**Kick-off: rotating hydraulic pulverizer for 1/14 radio-controlled excavators**

Our customer builds 1/14 hydraulic excavators and wants a demolition tool to sell with them. Owners will crush plaster and light concrete blocks outdoors, in grit and wet. They expect it to look like a scaled-down full-size pulverizer. We plan 300 a year.

What the excavator gives us:
- Stick and bucket link bored 6 mm, 43 mm between centres. They need a clear gap of 32 mm.
- Two reversible valve sections sharing 0.4 l/min, at 2 MPa normally and 3 MPa at peak, plus a return to tank. Hoses are 3 mm outside, 1.5 mm inside. There is no electric supply at the stick.

What the tool must do:
- Open at least 45 mm at the tips and shut within 2 seconds.
- Press at least 60 N at the tips at 2 MPa, anywhere in the jaw's travel.
- Turn without limit in both directions at 90 degrees a second.
- Carry a 0.5 kg lump, turn with it at any attitude, and hold it with the valves centred.
- Survive a 100 N push on the tips from any direction.
- Stand no more than 220 mm tall at any jaw position, and weigh no more than 1.1 kg, or the excavator tips.
- Show no leak at 4.5 MPa.

Owners repair these themselves, so wearing parts and seals must be reachable with small hand tools.

The works cost should stay under 450 euros, with the first year's tooling spread over the 300. Processes and suppliers are open.

# The design

**What the tips ask of the cylinder**

Two numbers pull against each other: a 45 mm opening and 60 N at the tips wherever the jaw stands. I first consider two moving jaws. They need either two cylinders or a linkage to keep them in step, which means more seals, pins and money. One jaw moving against a fixed one needs a single cylinder, and the fixed jaw can be part of the body.

I put the pivot 59 mm above the fixed tip, the cylinder's base pin at 110 mm and the rod pin 34.4 mm from the pivot. The cylinder is 66.0 mm between pins when open and 86.8 mm when shut, so a 20.7 mm stroke swings the jaw 53 degrees. The opening is about 50 mm, measured over the small saw teeth at the fixed tip.

The cylinder's lever about the pivot falls from 29.7 mm open to 14.0 mm shut, so shut is the worst case. With a 15 mm bore, 2 MPa gives 177 mm² × 2 = 353 N. At the tip tooth, 67 mm from the pivot, that is 353 × 14.0 / 67 = 74 N shut and 156 N open. A 12 mm bore would give only 47 N shut, so 15 mm it is. Extending the rod closes the jaw, which puts the full bore area behind the bite.

The rod is 6 mm with M4 ends. Pulling back at 3 MPa, the annulus gives 445 N. On the 3.1 mm thread relief that is 59 MPa, easy for stainless steel 303. Barrel, gland and piston are brass, which turns quickly and doesn't rust.

Grit on the rod would ruin its seals. A bent steel hood rides on the rod pin, and its tongue slides through a brass guide clamped under the gland. Behind the hood, the gland carries two O-rings on the rod, the outer one serving as the wiper.

**Turning without end**

Endless turning rules out hoses running straight to the cylinder, and with no electric supply a hydraulic motor is the natural drive. I choose a gear motor of two 12-tooth gears, module 1, displacing 0.38 cm³ a turn. At 2 MPa it makes 0.12 N m in theory, and I count on losing half of that in the journals. Seals, washers and payload with the axis level should take about 0.5 N m, and 0.8 N m to start; both are estimates. Driving the body directly is hopeless. One 6:1 stage would give about 0.35 N m, also too little. Two stages do it: a 12-tooth pinion in a 37-tooth internal ring, then a planetary stage of 6:1. Together that is 18.5:1, and 0.06 × 18.5 × 0.9 = 1.0 N m.

At 90 degrees a second the body makes 15 turns a minute and the motor 278, so it takes 0.11 l/min. An orifice of 0.4 mm in each motor port holds it near that. The cylinder at 14 mm/s takes 0.15 l/min, so both run together within the host's 0.4.

The jaw's oil crosses the joint through a swivel: two galleries between three O-rings, on a ground spindle of 14 mm. I keep the spindle slim because seal drag rises with diameter. Oil that leaks past the motor's journals lubricates both gear stages and leaves by a drain hose. That makes five hoses from the host: two for the motor, one drain and two for the jaw.

The push on the tips settles the bearings. 100 N acts about 137 mm below the joint, a moment of 13.7 N m. Two thin ball bearings rated at 730 N would have to stand 19 mm apart, and the whole drum is under 16 mm tall. So the drum runs between two bronze thrust washers, which see about 430 N each. One 20 × 27 × 4 mm ball bearing only centres it. The price is fitting work: the lower washer is ground for each unit, to leave 0.05 mm of float.

Flange, drum, housing and lid hold roughly 50 cm³ of metal. In steel that would be about 400 g and would push the tool to 1.2 kg. In aluminium 6061 it is about 140 g, anodised for wear. The spindle is stainless, the planets and the idler are bronze, and the other gears are 42CrMo4.

**Plates instead of blocks**

At 300 a year, a cast or milled body would eat the cost aim in tooling or in machine hours. I build body, moving jaw, bracket and hood from laser-cut stainless steel 304, located by tabs and slots or by a jig, and silver brazed. New shapes cost only a cutting file. Pin holes are reamed in line after brazing, so heat distortion doesn't matter there.

The fixed jaw is layered: 2 mm side plates 29 mm apart, 1 mm outer cheeks, then 1.5 mm wear strips, 38 mm over all. The layers put thickness where the jaw is loaded and rubbed, and also give the stepped look of the full-size tool. Only the tapered teeth don't suit sheet. The four side teeth and the moving jaw's tooth plate are investment cast. The tooth plate is held by ten M2 screws, so that an owner can change it. Brazed on, a wear strip could only be changed with the whole body, so each is held by two countersunk M1.6 screws, the same as in the motor's lid. Their countersinks are 3.6 mm across. A strip 3 mm wide would have no room for one, so it widens to 5 mm at its foot.

The bracket has two 3 mm cheeks with the 32 mm gap, on a base screwed to the motor housing. Its two 6 mm pins are held by small sliding keepers. The linkage pins are 5 mm, running in brass sleeves and bushes. Flats on their heads stop them turning, so the wear goes into the brass. Pressed in, the brass could take up to 0.03 mm of the pin's 0.04 mm of play, and would need a reamer after each change. So it is made to finished size, 0.01 mm under its seat, and pushed in by hand. The plates beside it stand 0.2 mm away and keep it from coming out.

Fittings, O-rings, the ball bearing, screws and dowels are bought. Two short hoses run from the flange through the back window to the cylinder and turn with the body.

**Putting it together, and getting back in**

The four plate structures are brazed and blasted first, and the wear strips are screwed to the body. The cylinder is built complete with its hood, slid in through the arch in the front plate and pinned at its base; then the jaw is pinned on. The rotator is assembled on the bench, from the drum and spindle outwards, and goes onto the body with twelve M1.6 bolts. Bracket, hoses and three inspection covers follow. For service, one M2 screw frees each linkage pin, and with its two short hoses off the cylinder comes out whole. The rotator's seals need the hoses and the bracket off first, and those of the swivel also need the rotator off the body.

**Against the brief**

- Mounting, hoses and flow: met, with 6 mm pins 43 mm apart, a 32 mm gap, fittings for 3 mm hose, and 0.26 l/min with both movements running.
- Opening: met, about 50 mm.
- Closing time: to be tested. 20.7 / 14 = 1.5 s of the 2 s allowed, but the pressure lost in hoses and swivel at that speed still has to be worked out.
- Tip force: to be tested. The calculation gives 74 N at its lowest, so friction in seals and pins may take no more than 14 N of it. If it takes more, the bore must grow.
- Endless turning: met. The 90 degrees a second rests on the orifices and is to be tested.
- Turning a 0.5 kg lump at any attitude: to be tested. 1.0 N m against an estimated 0.8 to start is a thin margin; should it stall, the motor needs wider gears.
- Holding the lump: to be tested. There is no brake; friction and shut-in oil do it. If the rotation slips, a brake has to be added; if the jaw does, a pilot-operated check valve.
- 100 N on the tips: to be tested. Sideways on the fixed tip it makes 100 × 28 mm = 2.8 N m, more than the 1.5 N m that the motor gives at 3 MPa. With no slip clutch or relief valve in the tool, I expect the body to creep round at perhaps 12 degrees a second as the motor leaks. Whether that is allowed is a question for the customer. The gears carry the whole 2.8 N m meanwhile, about 65 N on each planet's teeth, and the strength of these in bronze has to be worked out before release.
- Height: met, 196 mm with the moving tip at the lowest point of its swing.
- Mass: met on the estimate of 0.95 kg; to be weighed.
- No leak at 4.5 MPa: to be tested on every tool.
- Grit and wet: stainless plates, brass, the hood and the wiper serve it; to be tested. The blackened steel screws are the weak spot in the wet, and must become stainless. The 0.3 mm gap between drum and flange still needs a seal to keep grit off the lower washer.
- Repair with hand tools: met for the tooth plate, the wear strips, the pins, the linkage bushes and the seals, though the bushes' push fits have to be tested for staying put. The lower washer is sold ground to the thickness noted for each tool, and the motor's bushes as part of a complete spare motor. Missed for the fixed jaw's teeth and tip plate, which are brazed in. Before release, both must be screwed on, which adds cost. They stand on plate edges only 3 mm thick, so a foot on each tooth and a backing for the tip plate have to be worked out to take the screws. The model doesn't have them yet.
- Looks: to be tested with the customer.
- Cost: open. Parts, work and tooling have yet to be costed against the 450 euros. Laser-cut brazed plates, only two cast shapes and bought fittings serve it. The motor works against it, with faces held to ±0.01 mm, and the linkage bushes' close fits and the wear strips' screws add a little.

One more spot to watch is the pivot. A hard lump bitten high in the throat at 3 MPa loads it with about 1.1 kN, well above a bite at the tips. With 550 N a side, 6.5 mm between the middles of the plates, bending stresses the 5 mm pin to about 290 MPa, while annealed 303 yields at about 240. So the pin needs a hardened stainless steel, and that bite belongs in the first test.

design.py (build123d, millimetres) builds the pieces and their assembly, and ends with product, the parts list, where each made piece names the folder of its shop programs. Its other words: bodies: what moves as one, the first standing still; joins: how the copies of a body hold; joints: a tree, each at 0 in the pose drawn; stops: copies that meet at the end of a range; loops: pins that close a linkage; couples: gears, screws, belts and cables; cables: drawn only; order: each copy with the way it comes from, and how far; show: about six seconds of the product at work; stands: false if it is held, hung or bolted down; mounted: what a wall, door or bench holds; planet: wheels on a carrier; part_of: the larger machine; yearly: how many are made in a year; spec: the ratings, loads, sizes and flows of such a product; drives: what moves each axis; tools: tool points with their payload; tolerances: datums, sizes and fits that matter, by piece. Part 1 of 3:

FILE: design.py
"""Rotating hydraulic pulverizer for 1/14 radio-controlled excavators.

A two-pin bracket carries a gear motor, which turns the body without limit through two gear stages, on an oil swivel.
A cylinder in the body swings the toothed jaw against the fixed one.
Side outlines are (x, z): x from the rotator's axis toward the moving jaw, z up from the fixed jaw's tip.
"""

import math
from collections import namedtuple

from build123d import *


# ---------------------------------------------------------------- drawing aids

def polar(radius, angle, about=(0, 0)):
    return (about[0] + radius * math.cos(math.radians(angle)), about[1] + radius * math.sin(math.radians(angle)))


def step(frame, along, out=0, corner=0):
    """A point of a slanted frame (origin, angle): so far along it, and so far out to its right."""
    origin, angle = frame
    return (*polar(out, angle - 90, polar(along, angle, origin)), corner)


def slant(frame):
    """The same frame in space: X along it, Z out to its right."""
    (x, z), angle = frame
    c, s = polar(1, angle)
    return Plane((x, 0, z), x_dir=(c, 0, s), z_dir=(s, 0, -c)).location


def tangent_length(radius, turn):
    return radius * math.tan(math.radians(abs(turn)) / 2)


def trace(points, closed=True):
    """Lines and arcs through (u, v) or (u, v, corner); a positive corner is a radius, a negative one a chamfer."""
    spots, edges, last, first = [Vector(p[0], p[1]) for p in points], [], None, None
    for k, (point, spot) in enumerate(zip(points, spots)):
        corner, enter, leave, edge = point[2] if len(point) > 2 else 0, spot, spot, None
        if corner and (closed or 0 < k < len(points) - 1):
            back, on = (spots[k - 1] - spot).normalized(), (spots[(k + 1) % len(spots)] - spot).normalized()
            reach = tangent_length(corner, 180 - back.get_angle(on)) if corner > 0 else -corner
            enter, leave = spot + back * reach, spot + on * reach
            edge = Edge.make_tangent_arc(enter, -back, leave) if corner > 0 else Edge.make_line(enter, leave)
        if last is None:
            first = enter
        elif (enter - last).length > 1e-5:
            edges.append(Edge.make_line(last, enter))
        edges += [edge] if edge else []
        last = leave
    if closed and (first - last).length > 1e-5:
        edges.append(Edge.make_line(last, first))
    return edges


class Outline(BaseSketchObject):
    """A closed outline with rounded or chamfered corners."""

    def __init__(self, points, mode=Mode.ADD):
        face = Face(Wire(trace(points)))
        super().__init__(face if face.normal_at().Z > 0 else -face, mode=mode)


def both_sides(half):
    """An outline from its half on the +v side."""
    return [*half, *[(p[0], -p[1], *p[2:]) for p in reversed(half)]]


def beside(path, gap):
    """The path that runs so far to the left of a bent one."""
    out = []
    for k, point in enumerate(path):
        ways = [Vector(b[0] - a[0], b[1] - a[1]).normalized() for a, b in zip(path[max(k - 1, 0):k + 1], path[max(k - 1, 0) + 1:k + 2])]
        lefts = [Vector(-way.Y, way.X) for way in ways]
        mitre = (lefts[0] + lefts[-1]) / (1 + lefts[0].dot(lefts[-1])) * gap
        radius = point[2] - math.copysign(1, ways[0].cross(ways[1]).Z) * gap if len(ways) > 1 else 0
        out.append((point[0] + mitre.X, point[1] + mitre.Y, radius))
    return out


def band(path, thickness):
    """The section of a sheet that lies on the left of a bent path."""
    return [(*path[0][:2], 0), *path[1:-1], (*path[-1][:2], 0), *reversed(beside(path, thickness))]


# d: its size; deep: of the thread or the reamed part; drilled: of the drill's full diameter; point: the drill's angle
Bore = namedtuple("Bore", "d deep drilled core point", defaults=(None, None, 140))
CORE = {1.6: 1.25, 2: 1.6, 2.5: 2.05, 3: 2.5, 4: 3.3}     # tapping drills
PASS = {2: 2.2, 2.5: 2.7, 3: 3.2}                         # clearance holes


def tapped(d, deep, drilled, point=140):
    return Bore(d, deep, drilled, CORE[d], point)


def reamed(d, deep, drilled, point=140):
    return Bore(d, deep, drilled, d - 0.2, point)


class Blind(BasePartObject):
    """A blind hole down from the workplane, with the drill's point."""

    def __init__(self, bore):
        core, drilled = (bore.core or bore.d) / 2, bore.drilled or bore.deep
        steps = [(bore.d / 2, -bore.deep), (core, -bore.deep)] if bore.core else []
        tip = drilled + core / math.tan(math.radians(bore.point / 2))
        section = Face(Wire(trace([(0, 0), (bore.d / 2, 0), *steps, (core, -drilled), (0, -tip)])))
        super().__init__(Solid.revolve(Plane.XZ * section, 360, Axis.Z), mode=Mode.SUBTRACT)


def radial(radius, angle, z):
    """A workplane that faces outward at that place."""
    return Plane((*polar(radius, angle), z), x_dir=(0, 0, 1), z_dir=(*polar(1, angle), 0)).location


# thinner: taken off each tooth for backlash; tip and root are radii
Gear = namedtuple("Gear", "module teeth shift thinner tip root")
PRESSURE_ANGLE = 20


def spur(module, teeth, shift, thinner):
    pitch = module * teeth / 2
    return Gear(module, teeth, shift, thinner, pitch + module * (1 + shift), pitch - module * (1.25 - shift))


class Teeth(BaseSketchObject):
    """An involute gear with a tooth on +X."""

    def __init__(self, gear, mode=Mode.ADD):
        alpha, pitch = math.radians(PRESSURE_ANGLE), gear.module * gear.teeth / 2
        base = pitch * math.cos(alpha)
        thick = gear.module * (math.pi / 2 + 2 * gear.shift * math.tan(alpha)) - gear.thinner

        def half(radius):
            roll = math.acos(min(base / radius, 1))
            return math.degrees(thick / 2 / pitch + math.tan(alpha) - alpha - math.tan(roll) + roll)

        foot, edges = max(base, gear.root), []
        radii = (foot, (foot + gear.tip) / 2, gear.tip)
        for k in range(gear.teeth):
            at, on = 360 * k / gear.teeth, 360 * (k + 1) / gear.teeth
            up, down = [polar(r, at - half(r)) for r in radii], [polar(r, at + half(r)) for r in reversed(radii)]
            floor = [polar(gear.root, a) for a in (at + half(foot), (at + on) / 2, on - half(foot))]
            edges += [Edge.make_three_point_arc(*arc) for arc in (up, (up[-1], polar(gear.tip, at), down[0]), down, floor)]
            if foot > gear.root:
                edges += [Edge.make_line(down[-1], floor[0]), Edge.make_line(floor[-1], polar(foot, on - half(foot)))]
        super().__init__(Face(Wire(edges)), mode=mode)


# ---------------------------------------------------------------- axes and fits

LIFT = 4.2                       # the fixed jaw's tip above the floor
BRACKET_YAW = 14                 # the bracket, turned against the body
PIVOT, BASE_PIN, ROD_PIN = (4.5, 59), (-21, 110), (35, 75)
JAW_SWING = 53
CYLINDER_LENGTH = math.dist(BASE_PIN, ROD_PIN)
CYLINDER_ANGLE = math.degrees(math.atan2(ROD_PIN[1] - BASE_PIN[1], ROD_PIN[0] - BASE_PIN[0]))
CRANK = math.dist(PIVOT, ROD_PIN)
CRANK_ANGLE = math.degrees(math.atan2(ROD_PIN[1] - PIVOT[1], ROD_PIN[0] - PIVOT[0]))
STROKE = math.dist(BASE_PIN, polar(CRANK, CRANK_ANGLE - JAW_SWING, PIVOT)) - CYLINDER_LENGTH

RUN, PRESS = 0.04, 0.03          # off a running shaft, on a pressed one
FINE, KEYED = 0.03, 0.02         # off a ground journal, off a flatted shaft
PUSH = 0.01                      # off a bush that is pushed in by hand
SLOT_PLAY = 0.2                  # of a tab in its slot
EDGE = 0.3                       # lead-in chamfer
SEAL_CORD, SEAL_WIDE, SEAL_DEEP = 1, 1.3, 0.8
RAMP = 20                        # the slope over which an O-ring is led
PIN_D, SLEEVE_D, SLEEVE_CLEAR, CAP_SEAT_D = 5, 7, 7.3, 9.2
THIN_T, SKIN_T = 0.8, 1          # covers and bosses; overlays and bent plates

# ---------------------------------------------------------------- body and fixed jaw

SIDE_T, SIDE_IN = 2, 14.5
SIDE_OUT = SIDE_IN + SIDE_T
STRIP_T = 1.5
JAW_HALF = SIDE_OUT + SKIN_T + STRIP_T
WALL_TOP, DECK_T, TOP_T = 124, 0.5, 2.5
ROTATOR_Z = WALL_TOP + DECK_T + TOP_T
TOP_TAB_X, TOP_TAB = 18, 4
NOTCH_HALF, NOTCH_Z = 14.3, 121.7
FRONT_X, FRONT_SLANT, NOSE_R = 23.5, 17.5, 10
FRONT_EDGE = (polar(NOSE_R, -FRONT_SLANT, PIVOT), 90 - FRONT_SLANT)
FRONT_KINK = step(FRONT_EDGE, (FRONT_X - FRONT_EDGE[0][0]) / math.sin(math.radians(FRONT_SLANT)), corner=1)
NOSE_TURN, LEG_TURN = 69, 38
LEG_CORNER = step(FRONT_EDGE, -tangent_length(NOSE_R, LEG_TURN), corner=NOSE_R)
FRONT_PATH = [(FRONT_X, WALL_TOP), FRONT_KINK, LEG_CORNER,
              polar(tangent_length(NOSE_R, LEG_TURN) + 1, 270 - FRONT_SLANT - LEG_TURN, LEG_CORNER)]
FRONT_HALF, FRONT_TAB_Z, FRONT_TAB = 18.5, 110.2, 6
ARCH = [(40, SIDE_IN + 0.1), (88, SIDE_IN + 0.1, 20), (104.4, 9.2, 11)]     # (z, y)
BACK_EDGE = [(-41.5, 11.5, 8), (-41.8, 36, 45), (-26.8, 80.5, 35), (-28, 116, 1), (-23, WALL_TOP)]
BACK_FOOT, BACK_HEAD, BACK_HALF = 66, 123.4, 18.3
BACK_WINDOW, BACK_WINDOW_Z, BACK_WINDOW_R = (24.4, 17), 98, 4
TOOTH_LINE = ((-19.2, 36.5), 63)
TOOTH_PITCH, TOOTH_LONG, TOOTH_WIDE, TOOTH_SUNK, TOOTH_HIGH, TOOTH_TIP = 11.2, 7.2, 6, 2.9, 7.8, (3.7, 2.4)
TIP_LINE = ((-29, 0), 85.7)
TIP_T, TIP_HIGH = 2, 20
FORK = [(0, JAW_HALF - 0.5, 1.2), (0, 10, 2), (8.2, 5.2, 3)]
SAW_FROM, SAW_PITCH, SAW_COUNT, SAW_HIGH = 3, 3.5, 4, 1.5
CHEEK_TOP = [(25, 57.5), (-3.5, 87.5, 11), (-45, 64.6)]
STRIP_EDGE = [(-12, 37.2), (-18.8, 43, 4), (-29.6, 27.5, 30), (-34.5, -1)]
STRIP_SCREWS = [(-23, 32.1), (-31.2, 3.4)]                     # countersunk, as in the motor's lid
LIGHT_HOLES = [((-30.5, 43), 7), ((-24, 61), 8)]
LIGHT_WINDOW = [(-38.8, 30.3, 2), (-30.5, 30.3, 2), (-31.5, 5.5, 1.5), (-39, 13.5, 5)]
RIB_T, RIB_TOOTH_FROM = 2.5, 11.5
RIB_FRONT = [(-23.5, 11.2, 1), (-21.4, 13.5, 2), (-20.2, 16.8, 2), (-25.9, 24.8, 3), (-22.8, 30.8, 3), (-15.6, 32.2, 2),
             (-12.3, 38, 20), (-7.5, 48, 3), (-14, 64, 3)]
RIB_HEEL = [(-31, 8, 1), (-41.7, 18, 8)]
RIB_WINDOW = [(-38.3, 30, 2), (-30.5, 30, 2), (-31, 11.5, 1.5), (-38.3, 19, 4)]
WEB_T, WEB_LONG, WEB_TAB, WEB_AT = 2, 13.5, 6, [(-25, 51), (-31, 35)]
GUSSET_T, GUSSET_X, GUSSET_TAB_Z, GUSSET_TAB = 2, 12.7, 113, 8
GUSSET = [(SIDE_OUT, WALL_TOP), (22.6, WALL_TOP), (22.4, 121, 5), (17.8, 103.2, 0.5), (SIDE_OUT, 103.2)]     # (y, z)
BOSS_RING_D = 11.7
COVER, COVER_R, COVER_SCREW, SIDE_COVER_Z, FRONT_COVER_Z = (19.6, 16.4), 6.5, 8.2, 113.2, 115.1
HATCH, HATCH_R = (12, 10), 3
SMALL_BOLT, SMALL_CLEAR = 1.6, 1.7
LUG_AT, LUG_T, LUG_HOLE, LUG_OUT = 16.3, 2, 2.5, 2.1
LUG = [(5.5, 0), (5.5, 0.8, 0.4), (2.9, 1.3, 1.5), (1.8, 4.5, 2.3)]
DECK = [(25.4, 19.2), (13.5, 23.5, 30), (-13.5, 23.5, 30), (-23.5, 19, 1)]

# ---------------------------------------------------------------- moving jaw

MOVING_T, MOVING_IN = 2, 8
MOVING_OUT = MOVING_IN + MOVING_T
MOVING_HALF = MOVING_OUT + SKIN_T
LOBE_R, HUB_R = 6.6, 8
SEAT_LINE = ((12.6, 40.7), -61.3)
SEAT_T, SEAT_LONG, SEAT_HALF, SEAT_TAPER, SEAT_KEY = 2, 46.4, 15.5, (40, 13.5), 3.5
SEAT_TABS, SEAT_TAB = (13, 31), 8
SEAT_TONGUE, TONGUE_HOLE, TONGUE_HOLE_AT = 7.5, 2, (-4, 4)
SEAT_RIBS, SEAT_RIB_T, SEAT_RIB_HIGH, SEAT_RIB_FOOT = (25.3, 36.8), 1, 4, 1.5
TOOTH_SCREWS = [(2 + 9.6 * k, side * 13.3) for k in range(5) for side in (-1, 1)]
TOE_AT, TOE_HIGH = 44, 6.3                                     # the back's toe stands square on the seat
MOVING_BACK = [(39.3, 66.4), (36, 27, 25), step(SEAT_LINE, TOE_AT, -SEAT_T - TOE_HIGH, 3), step(SEAT_LINE, TOE_AT, -SEAT_T)]
MOVING_TAB = (41, 51.3)
RECESS = [(35, 54.8, 5), (32, 15.5, 3.2), (12.7, 50.3, 4.5)]
PLATE_T = 2
SIDE_ROW = [(0.6, PLATE_T), (3.2, 9.3, 1), (7.3, 2.8, 2.5), (11.2, 3, 2.5), (15.2, 10, 1.2), (19.2, 2.8, 2.5), (23, 3, 2.5),
            (27, 9.8, 1.2), (31, 2.8, 2.5), (34.8, 3, 2.5), (38.8, 6.1, 1.2), (42.5, PLATE_T)]
SIDE_ROW_SECTION = [(6.3, PLATE_T), (11.7, PLATE_T), (10.3, 10), (7.6, 10)]
MID_ROW = [(0, PLATE_T), (0.5, 3.2, 0.8), (12.5, 3.4, 3), (17.2, 10.1, 3), (22.3, 10.1, 3), (26.4, 2.5, 3), (39.3, 2.5, 2),
           (42.6, 10.3, 2.5), (SEAT_LONG, 10.3, 2), (SEAT_LONG, PLATE_T)]
MID_ROW_SECTION = both_sides([(PLATE_T, 5), (10.5, 2)])    # (height, y)
BLADE = [(0, PLATE_T), (0, 7.7, 0.5), (10.6, 7.7, 1), (12.5, PLATE_T)]
BLADE_Y, BLADE_T = -1.9, 2

# ---------------------------------------------------------------- pins

HEAD_D, HEAD_FLATS, BODY_PIN_HEAD, ROD_PIN_HEAD = 8.7, 7.2, 1.8, 1.2
KEY_FLATS = HEAD_FLATS + 0.3     # the far seats have flats, which keep the pins from turning
CAP_HIGH, CAP_CHAMFER, CAP_SINK, CAP_SINK_D = 2.6, 1.2, 1.8, 4
PIN_TAP = tapped(2, 5, 6)
END_PLAY = 0.2                   # a side, between brazed plates
BODY_PIN_LONG, ROD_PIN_LONG = 2 * SIDE_OUT + END_PLAY, 2 * MOVING_OUT + END_PLAY     # the cap seats on the pin, not on the plates
SLEEVE_HALF = SIDE_IN - END_PLAY
# Each sleeve and bush is pushed in up to a collar, and is eased where it only passes through its seat
SLEEVE_COLLAR_D, JAW_COLLAR_D, EASED_D, JAW_BUSH_IN = 8.5, 10, 6.8, 4
EYE_COLLAR_D, EYE_SEAT_D, EYE_LEAD = 7, 6, 0.15

# ---------------------------------------------------------------- cylinder: Z from the base pin along the rod, hood on +X

BORE_D, ROD_D, ROD_THREAD = 15, 6, 4
BARREL_D, COLLAR_D, COLLAR = 20, 23, (35, 42)
BALL_R, BALL_FLATS, BARREL_FROM, FLOOR_Z, MOUTH_Z = 6, 7, 4.5, 10, 47
GLAND_THREAD, GLAND_PITCH, GLAND_THREAD_Z, GLAND_RELIEF = 17, 0.5, 43.5, 1
GLAND_BORE, GLAND_BORE_Z = 15.8, 36.8                          # the piston's ring passes the front port in this wider part
RAMP_Z = GLAND_BORE_Z - (GLAND_BORE - BORE_D) / 2 / math.tan(math.radians(RAMP))
TONGUE_WIDE, TONGUE_HIGH, TONGUE_ANGLE = 2.5, 1, 45            # on the barrel's mouth; it clocks the cover guide
PORT_THREAD, PORT_FLAT = 3, 6
REAR_PORT, FRONT_PORT = (9.6, 7.6), (11.2, 38.4)               # (off the axis, along it)
REAR_PORT_TAP, FRONT_PORT_TAP = tapped(PORT_THREAD, 4, REAR_PORT[0]), tapped(PORT_THREAD, 4.8, 5.8)
FLOOR_HOLE = Bore(4, 3.2)
PISTON_LONG, PISTON_RECESS = 7, (10, 0.8)
SPANNER_HOLE, SPANNER_SPAN = Bore(1.5, 2), 7.5                 # in the piston, for a pin spanner
ROD_KEY, ROD_SOCKET, ROD_SOCKET_HOLE = 2, 2, Bore(2, 2.8)      # a hexagon key holds the rod against it
GLAND_NOSE_Z = round(FLOOR_Z + PISTON_LONG + STROKE + 0.5, 1)
GLAND_SEAL_Z, ROD_SEALS_Z = 41.3, (44.5, 52)
GUIDE_T, GUIDE_TOP, GUIDE_HALF = 2.5, 17.2, 9.2
GLAND_Z = MOUTH_Z + GUIDE_T
GLAND_RIM, GLAND_HEX, GLAND_FLATS = 2, 2.4, 12
GLAND_HOLE, GLAND_HOLES = Bore(1.2, 1.2), [polar(8, 30 + 60 * k) for k in range(6)]
EYE_D, EYE_WIDE, EYE_NECK_D, EYE_NECK, EYE_SHOULDER = 11.5, 7.2, 7, 11.5, 4
EYE_TAP = tapped(ROD_THREAD, 7.2, 10)
ROD_FROM, ROD_TO, ROD_END = FLOOR_Z + PISTON_LONG, CYLINDER_LENGTH - EYE_NECK, 6
THREAD_RELIEF, ROD_RELIEF_D = 1.2, 3.1
PISTON_SEAL_SEAT = Bore(ROD_RELIEF_D + 2 * SEAL_DEEP, THREAD_RELIEF, point=180)     # a ring in the relief shuts the thread
EAR_T, EAR_IN, RING_T = 1.5, EYE_WIDE / 2 + END_PLAY, 2.5
EYE_BUSH_OUT, HOOD_BORE = MOVING_IN - END_PLAY, EYE_COLLAR_D + 0.1     # the bushes' collars carry the hood
HOOD_X, HOOD_BEND_R = 13.2, 0.8
HOOD_CAP, HOOD_CAP_HALF, EAR_TAB = (-9.3, 0.3), 8, 4           # from the rod pin
HOOD_SKIRT, SKIRT_HALF, SKIRT_ANGLE, SKIRT_LEG, SKIRT_R = (-42, -11), 4, 50, 3.8, 2
SKIRT_TIP = polar(SKIRT_LEG, 90 + SKIRT_ANGLE, (HOOD_X, SKIRT_HALF))
HOOD_PATH = both_sides([SKIRT_TIP, (HOOD_X, SKIRT_HALF, HOOD_BEND_R)])

BARREL = [(0, -BALL_R), (BALL_R, -BALL_R, BALL_R), (BALL_R, BARREL_FROM), (BARREL_D / 2, BARREL_FROM, -0.4),
          (BARREL_D / 2, COLLAR[0] - 1.5), (COLLAR_D / 2, COLLAR[0]), (COLLAR_D / 2, COLLAR[1]), (BARREL_D / 2, COLLAR[1] + 1.5),
          (BARREL_D / 2, MOUTH_Z + TONGUE_HIGH), (GLAND_THREAD / 2, MOUTH_Z + TONGUE_HIGH), (GLAND_THREAD / 2, GLAND_THREAD_Z - GLAND_RELIEF),
          (GLAND_BORE / 2, GLAND_THREAD_Z - GLAND_RELIEF, -EDGE), (GLAND_BORE / 2, GLAND_BORE_Z), (BORE_D / 2, RAMP_Z), (BORE_D / 2, FLOOR_Z), (0, FLOOR_Z)]
GLAND = [(ROD_D / 2, GLAND_NOSE_Z), (6, GLAND_NOSE_Z), (6, GLAND_NOSE_Z + 1.4), ((GLAND_BORE - RUN) / 2, GLAND_NOSE_Z + 1.4, -EDGE),
         ((GLAND_BORE - RUN) / 2, GLAND_THREAD_Z), (GLAND_THREAD / 2, GLAND_THREAD_Z, -0.4), (GLAND_THREAD / 2, GLAND_Z),
         (BARREL_D / 2, GLAND_Z), (BARREL_D / 2, GLAND_Z + GLAND_RIM, -0.6), (7, GLAND_Z + GLAND_RIM),
         (7, GLAND_Z + GLAND_RIM + GLAND_HEX, -0.6), (ROD_D / 2, GLAND_Z + GLAND_RIM + GLAND_HEX)]
PISTON = [(PISTON_RECESS[0] / 2, 0), (BORE_D / 2 - RUN, 0, -EDGE), (BORE_D / 2 - RUN, PISTON_LONG, -EDGE), (ROD_THREAD / 2, PISTON_LONG),
          (ROD_THREAD / 2, PISTON_RECESS[1]), (PISTON_RECESS[0] / 2, PISTON_RECESS[1])]
ROD = [(0, ROD_FROM - ROD_END), (ROD_THREAD / 2, ROD_FROM - ROD_END, -0.4), (ROD_THREAD / 2, ROD_FROM), ((ROD_D - RUN) / 2, ROD_FROM, -0.2),
       ((ROD_D - RUN) / 2, ROD_TO, -EDGE), (ROD_THREAD / 2, ROD_TO), (ROD_THREAD / 2, ROD_TO + ROD_END, -0.4), (0, ROD_TO + ROD_END)]

# ---------------------------------------------------------------- rotator: z from the flange's seat on the top plate

FLANGE_D, FLANGE_T, FLANGE_BOSS_D, FLANGE_BOSS = 60, 6, 40, 5
FLANGE_BOLT_R, FLANGE_BOLTS, FLANGE_TURN = 27.2, 12, -15
DRUM_D, DRUM_FROM, DRUM_TOP = 45, FLANGE_T + 0.3, 20
HOUSING_D, SHOULDER_Z, NECK_D, NECK_Z, HOUSING_TOP = 42, 26.2, 34, 28, 34.5
LID_T, LID_BOSS_D, LID_BOSS = 1.5, 21, 3.5
LID_TOP = HOUSING_TOP + LID_T + LID_BOSS

# The drum lies between two bronze thrust washers, which take the weight and the tilting moment; the ball bearing only centres it.
# 100 N on the tips puts 430 N on each washer and 100 N on the bearing, whose static rating is 730 N
PAD_Z, THRUST_Z, THRUST_T, END_FLOAT = 3.8, 17.3, 0.5, 0.05    # the lower washer is ground to give the float
DRUM_NOSE_D, NOSE_Z = 42, PAD_Z + THRUST_T + END_FLOAT
LOWER_WASHER_BORE, UPPER_WASHER_BORE = 34, 19
BEARING_BORE, BEARING_D, BEARING_WIDE = 20, 27, 4              # ball bearing 6704
INNER_SHOULDER_D, OUTER_SHOULDER_D, CLEAR = 22, 25, 0.3
LOWER_SHOULDER_Z = PAD_Z + BEARING_WIDE + 2 * END_FLOAT        # more than the float, so that the bearing is never clamped
FLANGE_RELIEF, FLANGE_RELIEF_D = 0.3, 32                       # under the bearing's outer ring

SWIVEL_D, SWIVEL_BORE, SWIVEL_SEAL_DEEP = 14, 14.15, 0.85      # slim, for little drag
SWIVEL_GROOVE_D = SWIVEL_D - RUN + 2 * SWIVEL_SEAL_DEEP
SWIVEL_FROM, SWIVEL_PITCH, GALLERY_D, GALLERY_WIDE = 9.2, 3.5, 16.5, 1.2
SWIVEL_SEALS_Z = [SWIVEL_FROM + SWIVEL_PITCH * k for k in range(3)]
GALLERIES_Z = [z + SWIVEL_PITCH / 2 for z in SWIVEL_SEALS_Z[:2]]
WAIST_DEEP, WAIST_WIDE = 0.22, 1.1                             # the spindle's cross holes open in waists, out of the seals' reach
OIL_D, CROSS_D, DUCT_Z = 1.2, 1, 1.85
FLANGE_PORTS = [polar(26.2, 180 + side * 15) for side in (1, -1)]
RISER_R, RISER_ANGLES = 4.6, (240, 120)                        # the spindle's two oil holes
RISERS = [polar(RISER_R, angle) for angle in RISER_ANGLES]
DUCT_MOUTH = 3.9                                               # outside the port
DUCT_LONG = round(math.dist(FLANGE_PORTS[0], RISERS[0]) + DUCT_MOUTH, 1)
FACE_SEAL_BORE = 1.5
FACE_SEAL_SEAT = Bore(FACE_SEAL_BORE + 2 * SEAL_CORD, SEAL_DEEP, point=180)
SIDE_PORTS, SIDE_PORT_Z, SIDE_PORT_R, TRANSFER_R = (-22.5, 22.5), 23, 20.7, 17.1
PORT = tapped(PORT_THREAD, 3.9, 4.9, 180)
PLUG_LONG, PLUG_SUNK, FLANGE_PLUG_TAP = 2, 0.3, tapped(2.5, 3.2, DUCT_LONG, 118)     # a longer plug would meet the banjo bolt; it holds 15 N
# A feed slants from each gallery to its drop. It is drilled through the bore's nearer mouth, so the drum needs no plug
FEED_DIPS, FEED_SHIFT = (-22, 22), 0.12
FEED = Bore(CROSS_D, round((TRANSFER_R - SWIVEL_BORE / 2) / math.cos(math.radians(FEED_DIPS[1])) + 0.5, 1), point=118)
SPINDLE_CROSS = Bore(CROSS_D, SWIVEL_D / 2 - RISER_R, point=118)

HOUSING_SCREW_R, HOUSING_SCREWS, HOUSING_SINK_D, HOUSING_SINK_Z = 19.2, 8, 4.2, 25.2
DRUM_TAP = tapped(2, 5.6, 6.6)
DOWEL_D, DOWEL_LONG, DOWEL_SEAT = 2, 5, reamed(2, 2.6, 3.4)
DRUM_DOWEL, SPINDLE_DOWEL, LID_DOWEL = polar(17.5, 157.5), (RISER_R, 0), polar(14, 73.5)
LID_DOWEL_SEAT = reamed(DOWEL_D, DOWEL_LONG - LID_T, 4.3)
SPIGOT_D, SPIGOT_LONG = 4, 3
SPIGOT_SEAT = reamed(SPIGOT_D, SPIGOT_LONG + 0.3, SPIGOT_LONG + 1.1)
SPINDLE_SCREWS = [polar(4.5, angle) for angle in (-60, 60, 180)]
SPINDLE_TAP, SPINDLE_SINK = tapped(3, 5.3, 6.4), Bore(6, 3.2, point=180)
BRACKET_SCREWS = [polar(r, side + turn) for side in (90, 270) for r, turn in ((14, -33), (13.4, 0), (14, 33))]
BRACKET_TAP = tapped(2.5, 4.8, 5.8)
LID_SCREWS = [(x, y) for x in (-11, 11) for y in (-10, 10)]    # countersunk under the bracket
LID_SCREW_LONG, LID_HEAD_D, LID_SINK_D, LID_TAP = 5, 3, 3.6, tapped(SMALL_BOLT, 4.2, 4.9)

# Second stage: a sun drives three planets, on pins of the spindle's head, round a ring in the housing
SUN, PLANET, PLANETS = spur(0.4, 12, 0.3, 0.03), spur(0.4, 24, -0.3, 0.03), 3
PLANET_SPACES = Gear(SUN.module, SUN.teeth + 2 * PLANET.teeth, PLANET.shift, -0.04, 12.4, 11.6)
PLANET_PINS = [polar(SUN.module * (SUN.teeth + PLANET.teeth) / 2, 360 * k / PLANETS) for k in range(PLANETS)]
CARRIER_D, CARRIER_Z, CARRIER_TOP, CARRIER_RELIEF = 25.4, THRUST_Z + THRUST_T, 20.1, 0.8
PLANET_BORE, PLANET_WIDE, PLANET_Z, GEAR_GAP = 4, 3, CARRIER_TOP + 0.05, 0.1
CASE_D, RING_PRESS, PILOT_LONG, RING_INSIDE = 27.5, 0.06, 1.5, 25     # the ring also centres the housing on the drum
# First stage: the motor's pinion drives the inner teeth of a cup on the sun's shaft, which is a ring pressed on a hub
PINION, RING_SPACES = spur(0.5, 12, 0.3, 0.04), Gear(0.5, 37, 0.3, -0.06, 10, 9)
CUP_D, CUP_SEAT_D, HUB_PRESS, CUP_HUB_D, CUP_T, PINION_WIDE = 22.8, 21, 0.05, 4.8, 1.25, 2
CUP_Z = PLANET_Z + PLANET_WIDE + GEAR_GAP
CUP_FLOOR = CUP_Z + CUP_T
PINION_Z = CUP_FLOOR + CLEAR
PINION_TOP = PINION_Z + PINION_WIDE
ROOF_Z = PINION_TOP + GEAR_GAP
CUP_TOP, HUB_TOP = ROOF_Z - CLEAR, ROOF_Z - 2 * GEAR_GAP       # only the hub can touch, on the sun's bush
SUN_SHANK_D, PINION_BORE, FLAT_DEEP = 3, 2.5, 0.35
SUN_JOURNAL_D, SUN_BUSH_SEAT = 2, reamed(3.5, 2.1, 2.5, 180)
FIRST_RATIO, SECOND_RATIO = RING_SPACES.teeth / PINION.teeth, 1 + PLANET_SPACES.teeth / SUN.teeth

# Motor: the drive gear on -X, the idler on +X. What leaks along the journals oils the two stages, and leaves through the idler's pin
MOTOR_GEAR, POCKET_Z = spur(1, 12, 0.3, 0.07), 30
GEAR_X = PINION.module * (RING_SPACES.teeth - PINION.teeth) / 2
GEAR_WIDE, POCKET_D = HOUSING_TOP - POCKET_Z - FINE, 2 * MOTOR_GEAR.tip + 0.07           # the faces of both gears are ground
GEAR_Z = POCKET_Z + FINE / 2
MOTOR_PORT_Y, MOTOR_PORT_D, POCKET_SEAL_R = 5.5, 3.4, 8.8
JOURNAL_D, BUSH_SEAT, BUSH_SUNK, DRAIN_D = 4, Bore(6, 2.7, point=180), 0.1, 0.8          # the bushes stay clear of the gear's faces
JOURNAL_TOP = HOUSING_TOP + BUSH_SEAT.deep
JOURNAL_ROOM = Bore(JOURNAL_D + CLEAR, BUSH_SEAT.deep + 0.7, point=180)
IDLER_PIN_D, IDLER_FOOT = JOURNAL_D + 0.02, Bore(JOURNAL_D, BUSH_SEAT.deep, point=180)
IDLER_SEAT = Bore(IDLER_PIN_D + FINE, LID_T, point=180)
LID_PORTS = [(0, -MOTOR_PORT_Y), (GEAR_X, 0), (0, MOTOR_PORT_Y)]     # motor, drain, motor
MOTOR_PORT, ORIFICE_D = tapped(PORT_THREAD, 3.8, 4.6, 180), 0.4      # an orifice in each port's floor sets the speed

FLANGE = [(0, -FLANGE_BOSS), (FLANGE_BOSS_D / 2, -FLANGE_BOSS, -0.4), (FLANGE_BOSS_D / 2, 0), (FLANGE_D / 2, 0, -0.2),
          (FLANGE_D / 2, FLANGE_T, -0.7), (DRUM_NOSE_D / 2 + CLEAR, FLANGE_T, -EDGE), (DRUM_NOSE_D / 2 + CLEAR, PAD_Z), (0, PAD_Z)]
DRUM = [(BEARING_D / 2, NOSE_Z, -EDGE), (DRUM_NOSE_D / 2, NOSE_Z, -EDGE), (DRUM_NOSE_D / 2, DRUM_FROM), (DRUM_D / 2, DRUM_FROM, -0.2),
        (DRUM_D / 2, DRUM_TOP, -1.5), (CASE_D / 2, DRUM_TOP, -0.2), (CASE_D / 2, THRUST_Z), (SWIVEL_BORE / 2, THRUST_Z, -0.2),
        (SWIVEL_BORE / 2, PAD_Z + BEARING_WIDE + CLEAR), (OUTER_SHOULDER_D / 2, PAD_Z + BEARING_WIDE + CLEAR),
        (OUTER_SHOULDER_D / 2, LOWER_SHOULDER_Z), (BEARING_D / 2, LOWER_SHOULDER_Z)]
CASE_SEAL_Z = DRUM_TOP + SEAL_DEEP
HOUSING = [(0, ROOF_Z), (CASE_D / 2, ROOF_Z), (CASE_D / 2, CASE_SEAL_Z, -0.2), (CASE_D / 2 + SEAL_WIDE, CASE_SEAL_Z), (CASE_D / 2 + SEAL_WIDE, DRUM_TOP),
           (HOUSING_D / 2, DRUM_TOP, -0.2), (HOUSING_D / 2, SHOULDER_Z), (NECK_D / 2, NECK_Z), (NECK_D / 2, HOUSING_TOP, -0.2), (0, HOUSING_TOP)]
LID = [(0, HOUSING_TOP), (NECK_D / 2, HOUSING_TOP, -0.2), (NECK_D / 2, HOUSING_TOP + LID_T), (LID_BOSS_D / 2, HOUSING_TOP + LID_T),
       (LID_BOSS_D / 2, LID_TOP, -EDGE), (0, LID_TOP)]
SWIVEL_R, RAMP_RUN = (SWIVEL_D - RUN) / 2, 1 / math.tan(math.radians(RAMP))
SPINDLE = [(0, PAD_Z - SPIGOT_LONG), ((SPIGOT_D - RUN) / 2, PAD_Z - SPIGOT_LONG, -EDGE), ((SPIGOT_D - RUN) / 2, PAD_Z),
           (SWIVEL_R - EDGE, PAD_Z), (SWIVEL_R, PAD_Z + EDGE * RAMP_RUN), (SWIVEL_R, CARRIER_Z), (CARRIER_D / 2, CARRIER_Z, -0.2),
           (CARRIER_D / 2, CARRIER_TOP), (0, CARRIER_TOP)]
PLANET_RING = [(CARRIER_D / 2 + CLEAR, DRUM_TOP - PILOT_LONG), ((CASE_D - RUN) / 2, DRUM_TOP - PILOT_LONG, -EDGE), ((CASE_D - RUN) / 2, CASE_SEAL_Z),
               ((CASE_D + RING_PRESS) / 2, CASE_SEAL_Z + 0.2), ((CASE_D + RING_PRESS) / 2, ROOF_Z, -EDGE), (RING_INSIDE / 2, ROOF_Z),
               (RING_INSIDE / 2, PLANET_Z + PLANET_WIDE), (PLANET_SPACES.root, PLANET_Z + PLANET_WIDE),
               (PLANET_SPACES.root, CARRIER_TOP + 2 * GEAR_GAP), (CARRIER_D / 2 + CLEAR, CARRIER_TOP + 2 * GEAR_GAP)]
SUN_Z, SUN_TOP = CUP_Z - PLANET_WIDE, ROOF_Z + SUN_BUSH_SEAT.deep
SUN_SHAFT = [(0, CARRIER_TOP), (SUN_JOURNAL_D / 2, CARRIER_TOP), (SUN_JOURNAL_D / 2, SUN_Z), (SUN.tip, SUN_Z, -0.2), (SUN.tip, CUP_Z),
             ((SUN_SHANK_D - KEYED) / 2, CUP_Z), ((SUN_SHANK_D - KEYED) / 2, HUB_TOP, -0.2), ((SUN_JOURNAL_D - RUN) / 2, HUB_TOP),
             ((SUN_JOURNAL_D - RUN) / 2, SUN_TOP, -EDGE), (0, SUN_TOP)]
RING_GEAR = [(CUP_SEAT_D / 2, CUP_Z), (CUP_D / 2, CUP_Z, -0.2), (CUP_D / 2, CUP_TOP, -0.2), (RING_SPACES.root, CUP_TOP),
             (RING_SPACES.root, CUP_FLOOR), (CUP_SEAT_D / 2, CUP_FLOOR)]
RING_HUB = [(0, CUP_Z), ((CUP_SEAT_D + HUB_PRESS) / 2, CUP_Z), ((CUP_SEAT_D + HUB_PRESS) / 2, CUP_FLOOR, -0.2), (CUP_HUB_D / 2, CUP_FLOOR),
            (CUP_HUB_D / 2, HUB_TOP, -0.2), (0, HUB_TOP)]
JOURNAL_R = (JOURNAL_D - FINE) / 2
DRIVE_GEAR = [(DRAIN_D / 2, PINION_Z), ((PINION_BORE - KEYED) / 2, PINION_Z, -0.2), ((PINION_BORE - KEYED) / 2, PINION_TOP), (JOURNAL_R, PINION_TOP, -EDGE),
              (JOURNAL_R, GEAR_Z, EDGE), (MOTOR_GEAR.tip, GEAR_Z), (MOTOR_GEAR.tip, GEAR_Z + GEAR_WIDE), (JOURNAL_R, GEAR_Z + GEAR_WIDE, EDGE),
              (JOURNAL_R, JOURNAL_TOP, -EDGE), (DRAIN_D / 2, JOURNAL_TOP)]
DRAIN = Bore(OIL_D, JOURNAL_TOP - POCKET_Z + 1)                # the wider part of the drive gear's bore

# ---------------------------------------------------------------- bracket: z from the top of its base

BASE_T, CHEEK_T, CHEEK_GAP = 2.5, 3, 32                        # the gap takes the host's stick and bucket link
BRACKET_Z = HOUSING_TOP + LID_T + BASE_T
MOUNT_D, MOUNT_PINS, MOUNT_LOBE_R = 6, [(-22, 14.8), (21, 14.6)], 7.1
MOUNT_HEAD_D, MOUNT_HEAD, MOUNT_TAIL = 8.5, 1.3, 3
KEEPER_REACH, KEEPER_ANGLES, KEEPER_T, KEEPER_GROOVE_D = 9.4, (-3, 195), 1, 4.8
KEEPER_SHIFT, KEEPER_R = (MOUNT_D - KEEPER_GROOVE_D) / 2, (5, 2.3)
KEEPER_SCREWS = [polar(KEEPER_REACH, angle, pin) for pin, angle in zip(MOUNT_PINS, KEEPER_ANGLES)]
SMALL_BOSS_D, SADDLE_Z = 4.4, 17.7
CHEEK_FOOT, CHEEK_TABS, CHEEK_TAB = (-20.6, 25.1), (-13, 16), 8
HOSE_WINDOW, HOSE_WINDOW_R = (10.4, 7.8), 3
BASE = [(-24.6, 10, 12), (-21.5, 15.5, 3), (-21.5, 20.4, 0.8), (26, 20.4, 0.8), (26, 11, 2), (21, 7, 5)]
CHEEK_OUT = CHEEK_GAP / 2 + CHEEK_T
MOUNT_PIN = [(0, -MOUNT_HEAD), (MOUNT_HEAD_D / 2, -MOUNT_HEAD, -EDGE), (MOUNT_HEAD_D / 2, 0), ((MOUNT_D - RUN) / 2, 0),
             ((MOUNT_D - RUN) / 2, 2 * CHEEK_OUT + MOUNT_TAIL, -0.4), (0, 2 * CHEEK_OUT + MOUNT_TAIL)]
KEEPER_GROOVE = (2 * CHEEK_OUT + THIN_T - CLEAR, KEEPER_T + 2 * CLEAR)     # (from, wide)
KEEPER_WASHER_D = 8.8                                          # it backs the keeper when the pin is pushed

# ---------------------------------------------------------------- fittings for 3 x 1.5 hose

HOSE_D, BANJO, BANJO_WASHER, NUT_D, NUT_LONG, NUT_THREAD = 3, 5, 0.5, 5.2, 4.7, 4
BANJO_HIGH = BANJO + 2 * BANJO_WASHER
NUT_FROM, SPIGOT_TO, BARB_TO, PORT_ENGAGED = 2.7, 5.7, 6.9, 3


# ---------------------------------------------------------------- body and fixed jaw

def crossing(a, b, z):
    """Where the edge from a to b passes the height z."""
    return (a[0] + (b[0] - a[0]) * (z - a[1]) / (b[1] - a[1]), z)


BACK_PATH = [crossing(*BACK_EDGE[1:3], BACK_FOOT), *BACK_EDGE[2:4], crossing(*BACK_EDGE[3:5], BACK_HEAD)]
SIDE = [(FRONT_X, WALL_TOP), FRONT_KINK, step(FRONT_EDGE, -tangent_length(NOSE_R, NOSE_TURN), corner=NOSE_R), (-7, 48.3, 14),
        step(TOOTH_LINE, 4.7, TOOTH_SUNK), step(TOOTH_LINE, -16.5, TOOTH_SUNK), step(TIP_LINE, TIP_HIGH + 0.1, TIP_T),
        step(TIP_LINE, TIP_HIGH + 0.1), step(TIP_LINE, 0), (-32, 0, 1), *BACK_EDGE]
TOOTH_NOTCHES = [[step(TOOTH_LINE, side * (TOOTH_LONG + SLOT_PLAY) / 2 - k * TOOTH_PITCH, out)
                  for side, out in ((-1, 0), (1, 0), (1, TOOTH_SUNK + 1), (-1, TOOTH_SUNK + 1))] for k in range(2)]


def make_side_plate():
    saw = [step(TIP_LINE, SAW_FROM + SAW_PITCH * k / 2, TIP_T + (SAW_HIGH if k % 2 else 0.3), 0.6 if 0 < k < 2 * SAW_COUNT else 0)
           for k in range(2 * SAW_COUNT + 1)]
    with BuildPart() as plate:
        with BuildSketch():
            Outline(SIDE)
            Outline([step(TIP_LINE, SAW_FROM, -1), *saw, step(TIP_LINE, SAW_FROM + SAW_PITCH * SAW_COUNT, -1)])
            with Locations((-TOP_TAB_X, WALL_TOP), (TOP_TAB_X, WALL_TOP)):
                Rectangle(TOP_TAB, 2 * (DECK_T + TOP_T - 0.3))
            with Locations((FRONT_X, FRONT_TAB_Z)):
                Rectangle(2 * SKIN_T, FRONT_TAB)
            with Locations((0, WALL_TOP)):
                Rectangle(2 * NOTCH_HALF, 2 * (WALL_TOP - NOTCH_Z), mode=Mode.SUBTRACT)
            for notch in TOOTH_NOTCHES:
                Outline(notch, mode=Mode.SUBTRACT)
            with Locations(PIVOT, BASE_PIN):
                Circle(PIN_D / 2, mode=Mode.SUBTRACT)
            with Locations((-GUSSET_X, GUSSET_TAB_Z), (GUSSET_X, GUSSET_TAB_Z)):
                Rectangle(GUSSET_T + SLOT_PLAY, GUSSET_TAB + SLOT_PLAY, mode=Mode.SUBTRACT)
            with Locations(*WEB_AT):
                Rectangle(WEB_TAB + SLOT_PLAY, WEB_T + SLOT_PLAY, mode=Mode.SUBTRACT)
            with Locations(*STRIP_SCREWS):
                Circle(SMALL_BOLT / 2, mode=Mode.SUBTRACT)
            with Locations((0, SIDE_COVER_Z)):
                RectangleRounded(*HATCH, HATCH_R, mode=Mode.SUBTRACT)
                with GridLocations(2 * COVER_SCREW, 0, 2, 1):
                    Circle(SMALL_BOLT / 2, mode=Mode.SUBTRACT)
            for place, d in LIGHT_HOLES:
                with Locations(place):
                    Circle(d / 2, mode=Mode.SUBTRACT)
            Outline(LIGHT_WINDOW, mode=Mode.SUBTRACT)
        extrude(amount=SIDE_T)
    return plate.part


def make_outer_cheek():
    with BuildPart() as cheek:
        with BuildSketch():
            Outline(SIDE)
            Outline([*CHEEK_TOP, (CHEEK_TOP[-1][0], -1), (CHEEK_TOP[0][0], -1)], mode=Mode.INTERSECT)
            for notch in TOOTH_NOTCHES:
                Outline(notch, mode=Mode.SUBTRACT)
            with Locations(PIVOT):
                Circle(CAP_SEAT_D / 2, mode=Mode.SUBTRACT)
            with Locations(*STRIP_SCREWS):
                Circle(SMALL_CLEAR / 2, mode=Mode.SUBTRACT)
        extrude(amount=SKIN_T)
    return cheek.part


def screwed_strip(face, turn):
    """A wear strip, countersunk from the face at that height."""
    with BuildPart() as strip:
        with BuildSketch():
            Outline(SIDE)
            Outline([*STRIP_EDGE, (STRIP_EDGE[0][0], -1)], mode=Mode.INTERSECT)
            for notch in TOOTH_NOTCHES:
                Outline(notch, mode=Mode.SUBTRACT)
        extrude(amount=STRIP_T)
        with Locations(*[Location((*at, face), (turn, 0, 0)) for at in STRIP_SCREWS]):
            CounterSinkHole(SMALL_CLEAR / 2, LID_SINK_D / 2, counter_sink_angle=90)
    return strip.part


def make_wear_strip():
    return screwed_strip(STRIP_T, 0)


def make_far_strip():
    return screwed_strip(0, 180)


def make_side_tooth():
    with BuildPart() as tooth:
        with BuildSketch():
            Rectangle(TOOTH_LONG, TOOTH_WIDE)
        extrude(amount=TOOTH_SUNK)
        with BuildSketch(Plane.XY.offset(TOOTH_SUNK)):
            Rectangle(TOOTH_LONG, TOOTH_WIDE)
        with BuildSketch(Plane.XY.offset(TOOTH_HIGH)):
            Rectangle(*TOOTH_TIP)
        loft(ruled=True)
    return tooth.part


def make_centre_rib():
    top = crossing(*BACK_EDGE[1:3], BACK_FOOT + 2)
    with BuildPart() as rib:
        with BuildSketch():
            Outline([step(TIP_LINE, RIB_HEEL[0][1] + 0.5), step(TIP_LINE, RIB_TOOTH_FROM), *RIB_FRONT, top, BACK_EDGE[1], *reversed(RIB_HEEL)])
            with Locations(*WEB_AT):
                Rectangle(WEB_LONG + SLOT_PLAY, WEB_T + SLOT_PLAY, mode=Mode.SUBTRACT)
            for place, d in LIGHT_HOLES:
                with Locations(place):
                    Circle(d / 2, mode=Mode.SUBTRACT)
            Outline(RIB_WINDOW, mode=Mode.SUBTRACT)
        extrude(amount=RIB_T)
    return rib.part


def make_cross_web():
    with BuildPart() as web:
        with BuildSketch():
            Rectangle(WEB_LONG, 2 * SIDE_IN)
            Rectangle(WEB_TAB, 2 * (SIDE_OUT - 0.1))
        extrude(amount=WEB_T)
    return web.part


def make_tip_plate():
    with BuildPart() as plate:
        with BuildSketch():
            Outline(both_sides([*reversed(FORK), (TIP_HIGH, JAW_HALF)]))
            with Locations((SAW_FROM + SAW_PITCH * SAW_COUNT / 2, 0)):
                with GridLocations(0, SIDE_IN + SIDE_OUT, 1, 2):
                    Rectangle(SAW_PITCH * SAW_COUNT + SLOT_PLAY, SIDE_T + SLOT_PLAY, mode=Mode.SUBTRACT)
            with Locations((TIP_HIGH, 0)):
                Rectangle(2 * (TIP_HIGH - RIB_TOOTH_FROM) + 2 * SLOT_PLAY, RIB_T + SLOT_PLAY, mode=Mode.SUBTRACT)
        extrude(amount=TIP_T)
    return plate.part


def make_front_plate():
    across = Plane((0, 0, 0), x_dir=(0, 0, 1), z_dir=(-1, 0, 0))
    with BuildPart() as plate:
        with BuildSketch(Plane.XZ):
            Outline(band(FRONT_PATH, SKIN_T))
        extrude(amount=FRONT_HALF, both=True)
        with BuildSketch(across):
            Outline(both_sides(ARCH))
            with Locations((FRONT_TAB_Z, 0)):
                with GridLocations(0, SIDE_IN + SIDE_OUT, 1, 2):
                    Rectangle(FRONT_TAB + SLOT_PLAY, SIDE_T + SLOT_PLAY)
            with Locations((FRONT_COVER_Z, 0)):
                RectangleRounded(*reversed(HATCH), HATCH_R)
                with GridLocations(0, 2 * COVER_SCREW, 1, 2):
                    Circle(SMALL_BOLT / 2)
        extrude(amount=-2 * FRONT_X, mode=Mode.SUBTRACT)
    return plate.part

def make_back_plate():
    with BuildPart() as plate:
        with BuildSketch(Plane.XZ):
            Outline(band(BACK_PATH, SKIN_T))
        extrude(amount=BACK_HALF, both=True)
        with BuildSketch(Plane.YZ):
            with Locations((0, BACK_WINDOW_Z)):
                RectangleRounded(*BACK_WINDOW, BACK_WINDOW_R)
        extrude(amount=2 * BACK_PATH[0][0], mode=Mode.SUBTRACT)
    return plate.part


FLANGE_BOLT_ANGLES = [FLANGE_TURN + 360 * k / FLANGE_BOLTS for k in range(FLANGE_BOLTS)]


def make_top_plate():
    with BuildPart() as plate:
        with BuildSketch():
            Circle(FLANGE_D / 2)
            Circle((FLANGE_BOSS_D + SLOT_PLAY) / 2, mode=Mode.SUBTRACT)
            with GridLocations(2 * TOP_TAB_X, SIDE_IN + SIDE_OUT, 2, 2):
                Rectangle(TOP_TAB + SLOT_PLAY, SIDE_T + SLOT_PLAY, mode=Mode.SUBTRACT)
            with PolarLocations(FLANGE_BOLT_R, FLANGE_BOLTS, FLANGE_TURN):
                Circle(SMALL_BOLT / 2, mode=Mode.SUBTRACT)
        extrude(amount=TOP_T)
    return plate.part


def make_deck_sheet():
    with BuildPart() as sheet:
        with BuildSketch():
            Outline(both_sides(DECK))
            Circle(FLANGE_BOSS_D / 2 + CLEAR, mode=Mode.SUBTRACT)
            with GridLocations(2 * TOP_TAB_X, SIDE_IN + SIDE_OUT, 2, 2):
                Rectangle(TOP_TAB + SLOT_PLAY, SIDE_T + SLOT_PLAY, mode=Mode.SUBTRACT)
            with PolarLocations(FLANGE_BOLT_R, 4, 45):
                Circle(1, mode=Mode.SUBTRACT)
        extrude(amount=DECK_T)
    return sheet.part


def make_gusset():
    with BuildPart() as gusset:
        with BuildSketch():
            Outline(GUSSET)
            with Locations((SIDE_OUT, GUSSET_TAB_Z)):
                Rectangle(SIDE_T - 0.1, GUSSET_TAB, align=(Align.MAX, Align.CENTER))
        extrude(amount=GUSSET_T)
    return gusset.part


def make_lug():
    with BuildPart() as lug:
        with BuildSketch():
            Outline([*LUG, *[(-p[0], *p[1:]) for p in reversed(LUG)]])
            with Locations((0, LUG_OUT)):
                Circle(LUG_HOLE / 2, mode=Mode.SUBTRACT)
        extrude(amount=LUG_T)
    return lug.part


def washer(outside, inside, thickness):
    with BuildPart() as ring:
        with BuildSketch():
            Circle(outside / 2)
            Circle(inside / 2, mode=Mode.SUBTRACT)
        extrude(amount=thickness)
    return ring.part


def make_boss_ring():
    return washer(BOSS_RING_D, CAP_SEAT_D, THIN_T)


def head_seat(flats):
    with BuildSketch() as seat:
        Circle(CAP_SEAT_D / 2)
        if flats:
            Rectangle(flats, 2 * CAP_SEAT_D, mode=Mode.INTERSECT)
    return seat.sketch


def make_key_ring():
    with BuildPart() as ring:
        with BuildSketch():
            Circle(BOSS_RING_D / 2)
            add(head_seat(KEY_FLATS), mode=Mode.SUBTRACT)
        extrude(amount=THIN_T)
    return ring.part


def make_inspection_cover():
    with BuildPart() as cover:
        with BuildSketch():
            RectangleRounded(*COVER, COVER_R)
            with GridLocations(2 * COVER_SCREW, 0, 2, 1):
                Circle(SMALL_CLEAR / 2, mode=Mode.SUBTRACT)
        extrude(amount=THIN_T)
    return cover.part


# ---------------------------------------------------------------- moving jaw

MOVING_TOP = beside(MOVING_BACK, SKIN_T)[0]
MOVING = [polar(LOBE_R, -5, ROD_PIN), MOVING_TOP[:2], *MOVING_BACK, step(SEAT_LINE, -SEAT_KEY, -SEAT_T), step(SEAT_LINE, -SEAT_KEY, 0.2),
          (7, 42.8, 2.5), polar(HUB_R, 215, PIVOT), polar(HUB_R, 100, PIVOT), (23.5, 70.8, 14), polar(LOBE_R, 143, ROD_PIN)]
MOVING_TAB_EDGE = [crossing(*MOVING_BACK[:2], z) for z in MOVING_TAB]
MOVING_TAB_SHAPE = [*[(x - 1, z) for x, z in MOVING_TAB_EDGE], *[(x + SKIN_T, z) for x, z in reversed(MOVING_TAB_EDGE)]]
SEAT = [(0, SEAT_HALF, 0.5), (SEAT_TAPER[0], SEAT_HALF, 5), (SEAT_LONG, SEAT_TAPER[1], 1)]


def moving_outline():
    with BuildSketch() as outline:
        Outline(MOVING)
        Outline(MOVING_TAB_SHAPE)
        with Locations(ROD_PIN):
            Circle(LOBE_R)
        with Locations(PIVOT):
            Circle(HUB_R)
            Circle(SLEEVE_D / 2, mode=Mode.SUBTRACT)
    return outline.sketch


def make_jaw_cheek():
    with BuildPart() as cheek:
        with BuildSketch():
            add(moving_outline())
            for at in SEAT_TABS:
                Outline([step(SEAT_LINE, at + a * SEAT_TAB / 2, out) for a, out in ((-1, -3), (1, -3), (1, -0.2), (-1, -0.2))])
            with Locations(ROD_PIN):
                Circle(PIN_D / 2, mode=Mode.SUBTRACT)
        extrude(amount=MOVING_T)
    return cheek.part


def jaw_skin(flats):
    with BuildPart() as overlay:
        with BuildSketch():
            add(moving_outline())
            Outline(RECESS, mode=Mode.SUBTRACT)
            with Locations(ROD_PIN):
                add(head_seat(flats), mode=Mode.SUBTRACT)
            with Locations(PIVOT):
                Circle(SLEEVE_CLEAR / 2, mode=Mode.SUBTRACT)
        extrude(amount=SKIN_T)
    return overlay.part


def make_jaw_overlay():
    return jaw_skin(None)


def make_keyed_overlay():
    return jaw_skin(KEY_FLATS)


def make_jaw_back():
    with BuildPart() as back:
        with BuildSketch(Plane.XZ):
            Outline(band(MOVING_BACK, SKIN_T))
        extrude(amount=MOVING_HALF, both=True)
        with BuildSketch(Plane.YZ):
            with Locations((0, sum(MOVING_TAB) / 2)):
                with GridLocations(2 * MOVING_HALF, 0, 2, 1):
                    Rectangle(2 * (MOVING_HALF - MOVING_IN) + SLOT_PLAY, MOVING_TAB[1] - MOVING_TAB[0] + SLOT_PLAY)
            with Locations((0, MOVING_BACK[0][1] + 27)):
                Circle(28)
        extrude(amount=2 * ROD_PIN[0], mode=Mode.SUBTRACT)
    return back.part


def make_tooth_seat():
    heel, tongue = 0.1 - SEAT_KEY, MOVING_IN - SLOT_PLAY / 2
    with BuildPart() as seat:
        with BuildSketch():
            Outline(both_sides([(-SEAT_TONGUE, tongue, 1), (heel, tongue), (heel, MOVING_HALF), (0, MOVING_HALF), *SEAT]))
            with Locations(*both_sides([TONGUE_HOLE_AT])):
                Circle(TONGUE_HOLE / 2, mode=Mode.SUBTRACT)
            with Locations(*TOOTH_SCREWS):
                Circle(PASS[2] / 2, mode=Mode.SUBTRACT)
            with Locations(*[(at, 0) for at in SEAT_TABS]):
                with GridLocations(0, MOVING_IN + MOVING_OUT, 1, 2):
                    Rectangle(SEAT_TAB + SLOT_PLAY, MOVING_T + SLOT_PLAY, mode=Mode.SUBTRACT)
            with Locations(*[(at, 0) for at in SEAT_RIBS]):
                with GridLocations(0, 2 * SEAT_HALF, 1, 2):
                    Rectangle(SEAT_RIB_T + SLOT_PLAY, 2 * SEAT_RIB_FOOT + SLOT_PLAY, mode=Mode.SUBTRACT)
        extrude(amount=SEAT_T)
    return seat.part


def make_seat_rib():
    foot = SEAT_HALF - SEAT_RIB_FOOT
    with BuildPart() as rib:
        with BuildSketch():
            Outline([(MOVING_HALF, 0), (foot, 0), (foot, 0.1 - SEAT_T), (SEAT_HALF, 0.1 - SEAT_T), (SEAT_HALF, 0.6, 1),
                     (MOVING_HALF + 1, SEAT_RIB_HIGH, 1), (MOVING_HALF, SEAT_RIB_HIGH)])
        extrude(amount=SEAT_RIB_T)
    return rib.part


def make_tooth_plate():
    with BuildPart() as side_row:
        with BuildSketch(Plane.XZ):
            Outline(SIDE_ROW)
        extrude(amount=-SEAT_HALF)
        with BuildSketch(Plane.YZ):
            Outline(SIDE_ROW_SECTION)
        extrude(amount=SEAT_LONG, mode=Mode.INTERSECT)
        mirror(about=Plane.XZ)
    with BuildPart() as mid_row:
        with BuildSketch(Plane.XZ):
            Outline(MID_ROW)
        extrude(amount=SEAT_HALF, both=True)
        with BuildSketch(Plane.YZ):
            Outline([(y, z) for z, y in MID_ROW_SECTION])
        extrude(amount=SEAT_LONG, mode=Mode.INTERSECT)
    with BuildPart() as plate:
        with BuildSketch():
            Outline(both_sides(SEAT))
            with Locations(*TOOTH_SCREWS):
                Circle(1, mode=Mode.SUBTRACT)
        extrude(amount=PLATE_T)
        add([side_row.part, mid_row.part])
        with BuildSketch(Plane.XZ.offset(-BLADE_Y)):     # the full-size tool's blade, in scale; it is blunt, and passes clear of the centre rib
            Outline(BLADE)
        extrude(amount=BLADE_T)
    return plate.part


# ---------------------------------------------------------------- pins and sleeves

def turned(section):
    with BuildPart() as piece:
        with BuildSketch(Plane.XZ):
            Outline(section)
        revolve(axis=Axis.Z)
    return piece.part


def pin_section(grip, head):
    return [(0, -head), (HEAD_D / 2, -head, -0.4), (HEAD_D / 2, 0), ((PIN_D - RUN) / 2, 0), ((PIN_D - RUN) / 2, grip, -EDGE), (0, grip)]


def tube_section(outside, inside, long, edge=EDGE):
    return [(inside / 2, 0), (outside / 2, 0, -edge), (outside / 2, long, -edge), (inside / 2, long, -0.2)]


def headed_pin(grip, head):
    with BuildPart() as pin:
        add(turned(pin_section(grip, head)))
        with GridLocations(HEAD_FLATS + HEAD_D, 0, 2, 1):
            Box(HEAD_D, HEAD_D, head, align=(Align.CENTER, Align.CENTER, Align.MAX), mode=Mode.SUBTRACT)
        with Locations((0, 0, grip)):
            Blind(PIN_TAP)
    return pin.part


def make_body_pin():
    return headed_pin(BODY_PIN_LONG, BODY_PIN_HEAD)


def make_rod_pin():
    return headed_pin(ROD_PIN_LONG, ROD_PIN_HEAD)


def collared(collar_d, collar, tight, eased):
    """The section of a sleeve for a linkage pin: so long a collar, a push fit and an eased end, up from z = 0."""
    seat, end = collar + tight, collar + tight + eased
    return [(PIN_D / 2, 0), (collar_d / 2, 0, -EDGE), (collar_d / 2, collar), ((SLEEVE_D - PUSH) / 2, collar), ((SLEEVE_D - PUSH) / 2, seat),
            (EASED_D / 2, seat + EDGE), (EASED_D / 2, end, -EDGE), (PIN_D / 2, end, -0.2)]


CAP = [(PASS[2] / 2, 0), (HEAD_D / 2, 0), (HEAD_D / 2, CAP_HIGH, -CAP_CHAMFER), (CAP_SINK_D / 2, CAP_HIGH),
       (CAP_SINK_D / 2, CAP_HIGH - CAP_SINK), (PASS[2] / 2, CAP_HIGH - CAP_SINK)]
SLEEVE = collared(SLEEVE_COLLAR_D, SLEEVE_HALF - BALL_FLATS / 2, BALL_FLATS, SLEEVE_HALF - BALL_FLATS / 2)
JAW_BUSH = collared(JAW_COLLAR_D, SLEEVE_HALF - MOVING_HALF, MOVING_HALF - MOVING_IN, MOVING_IN - JAW_BUSH_IN)
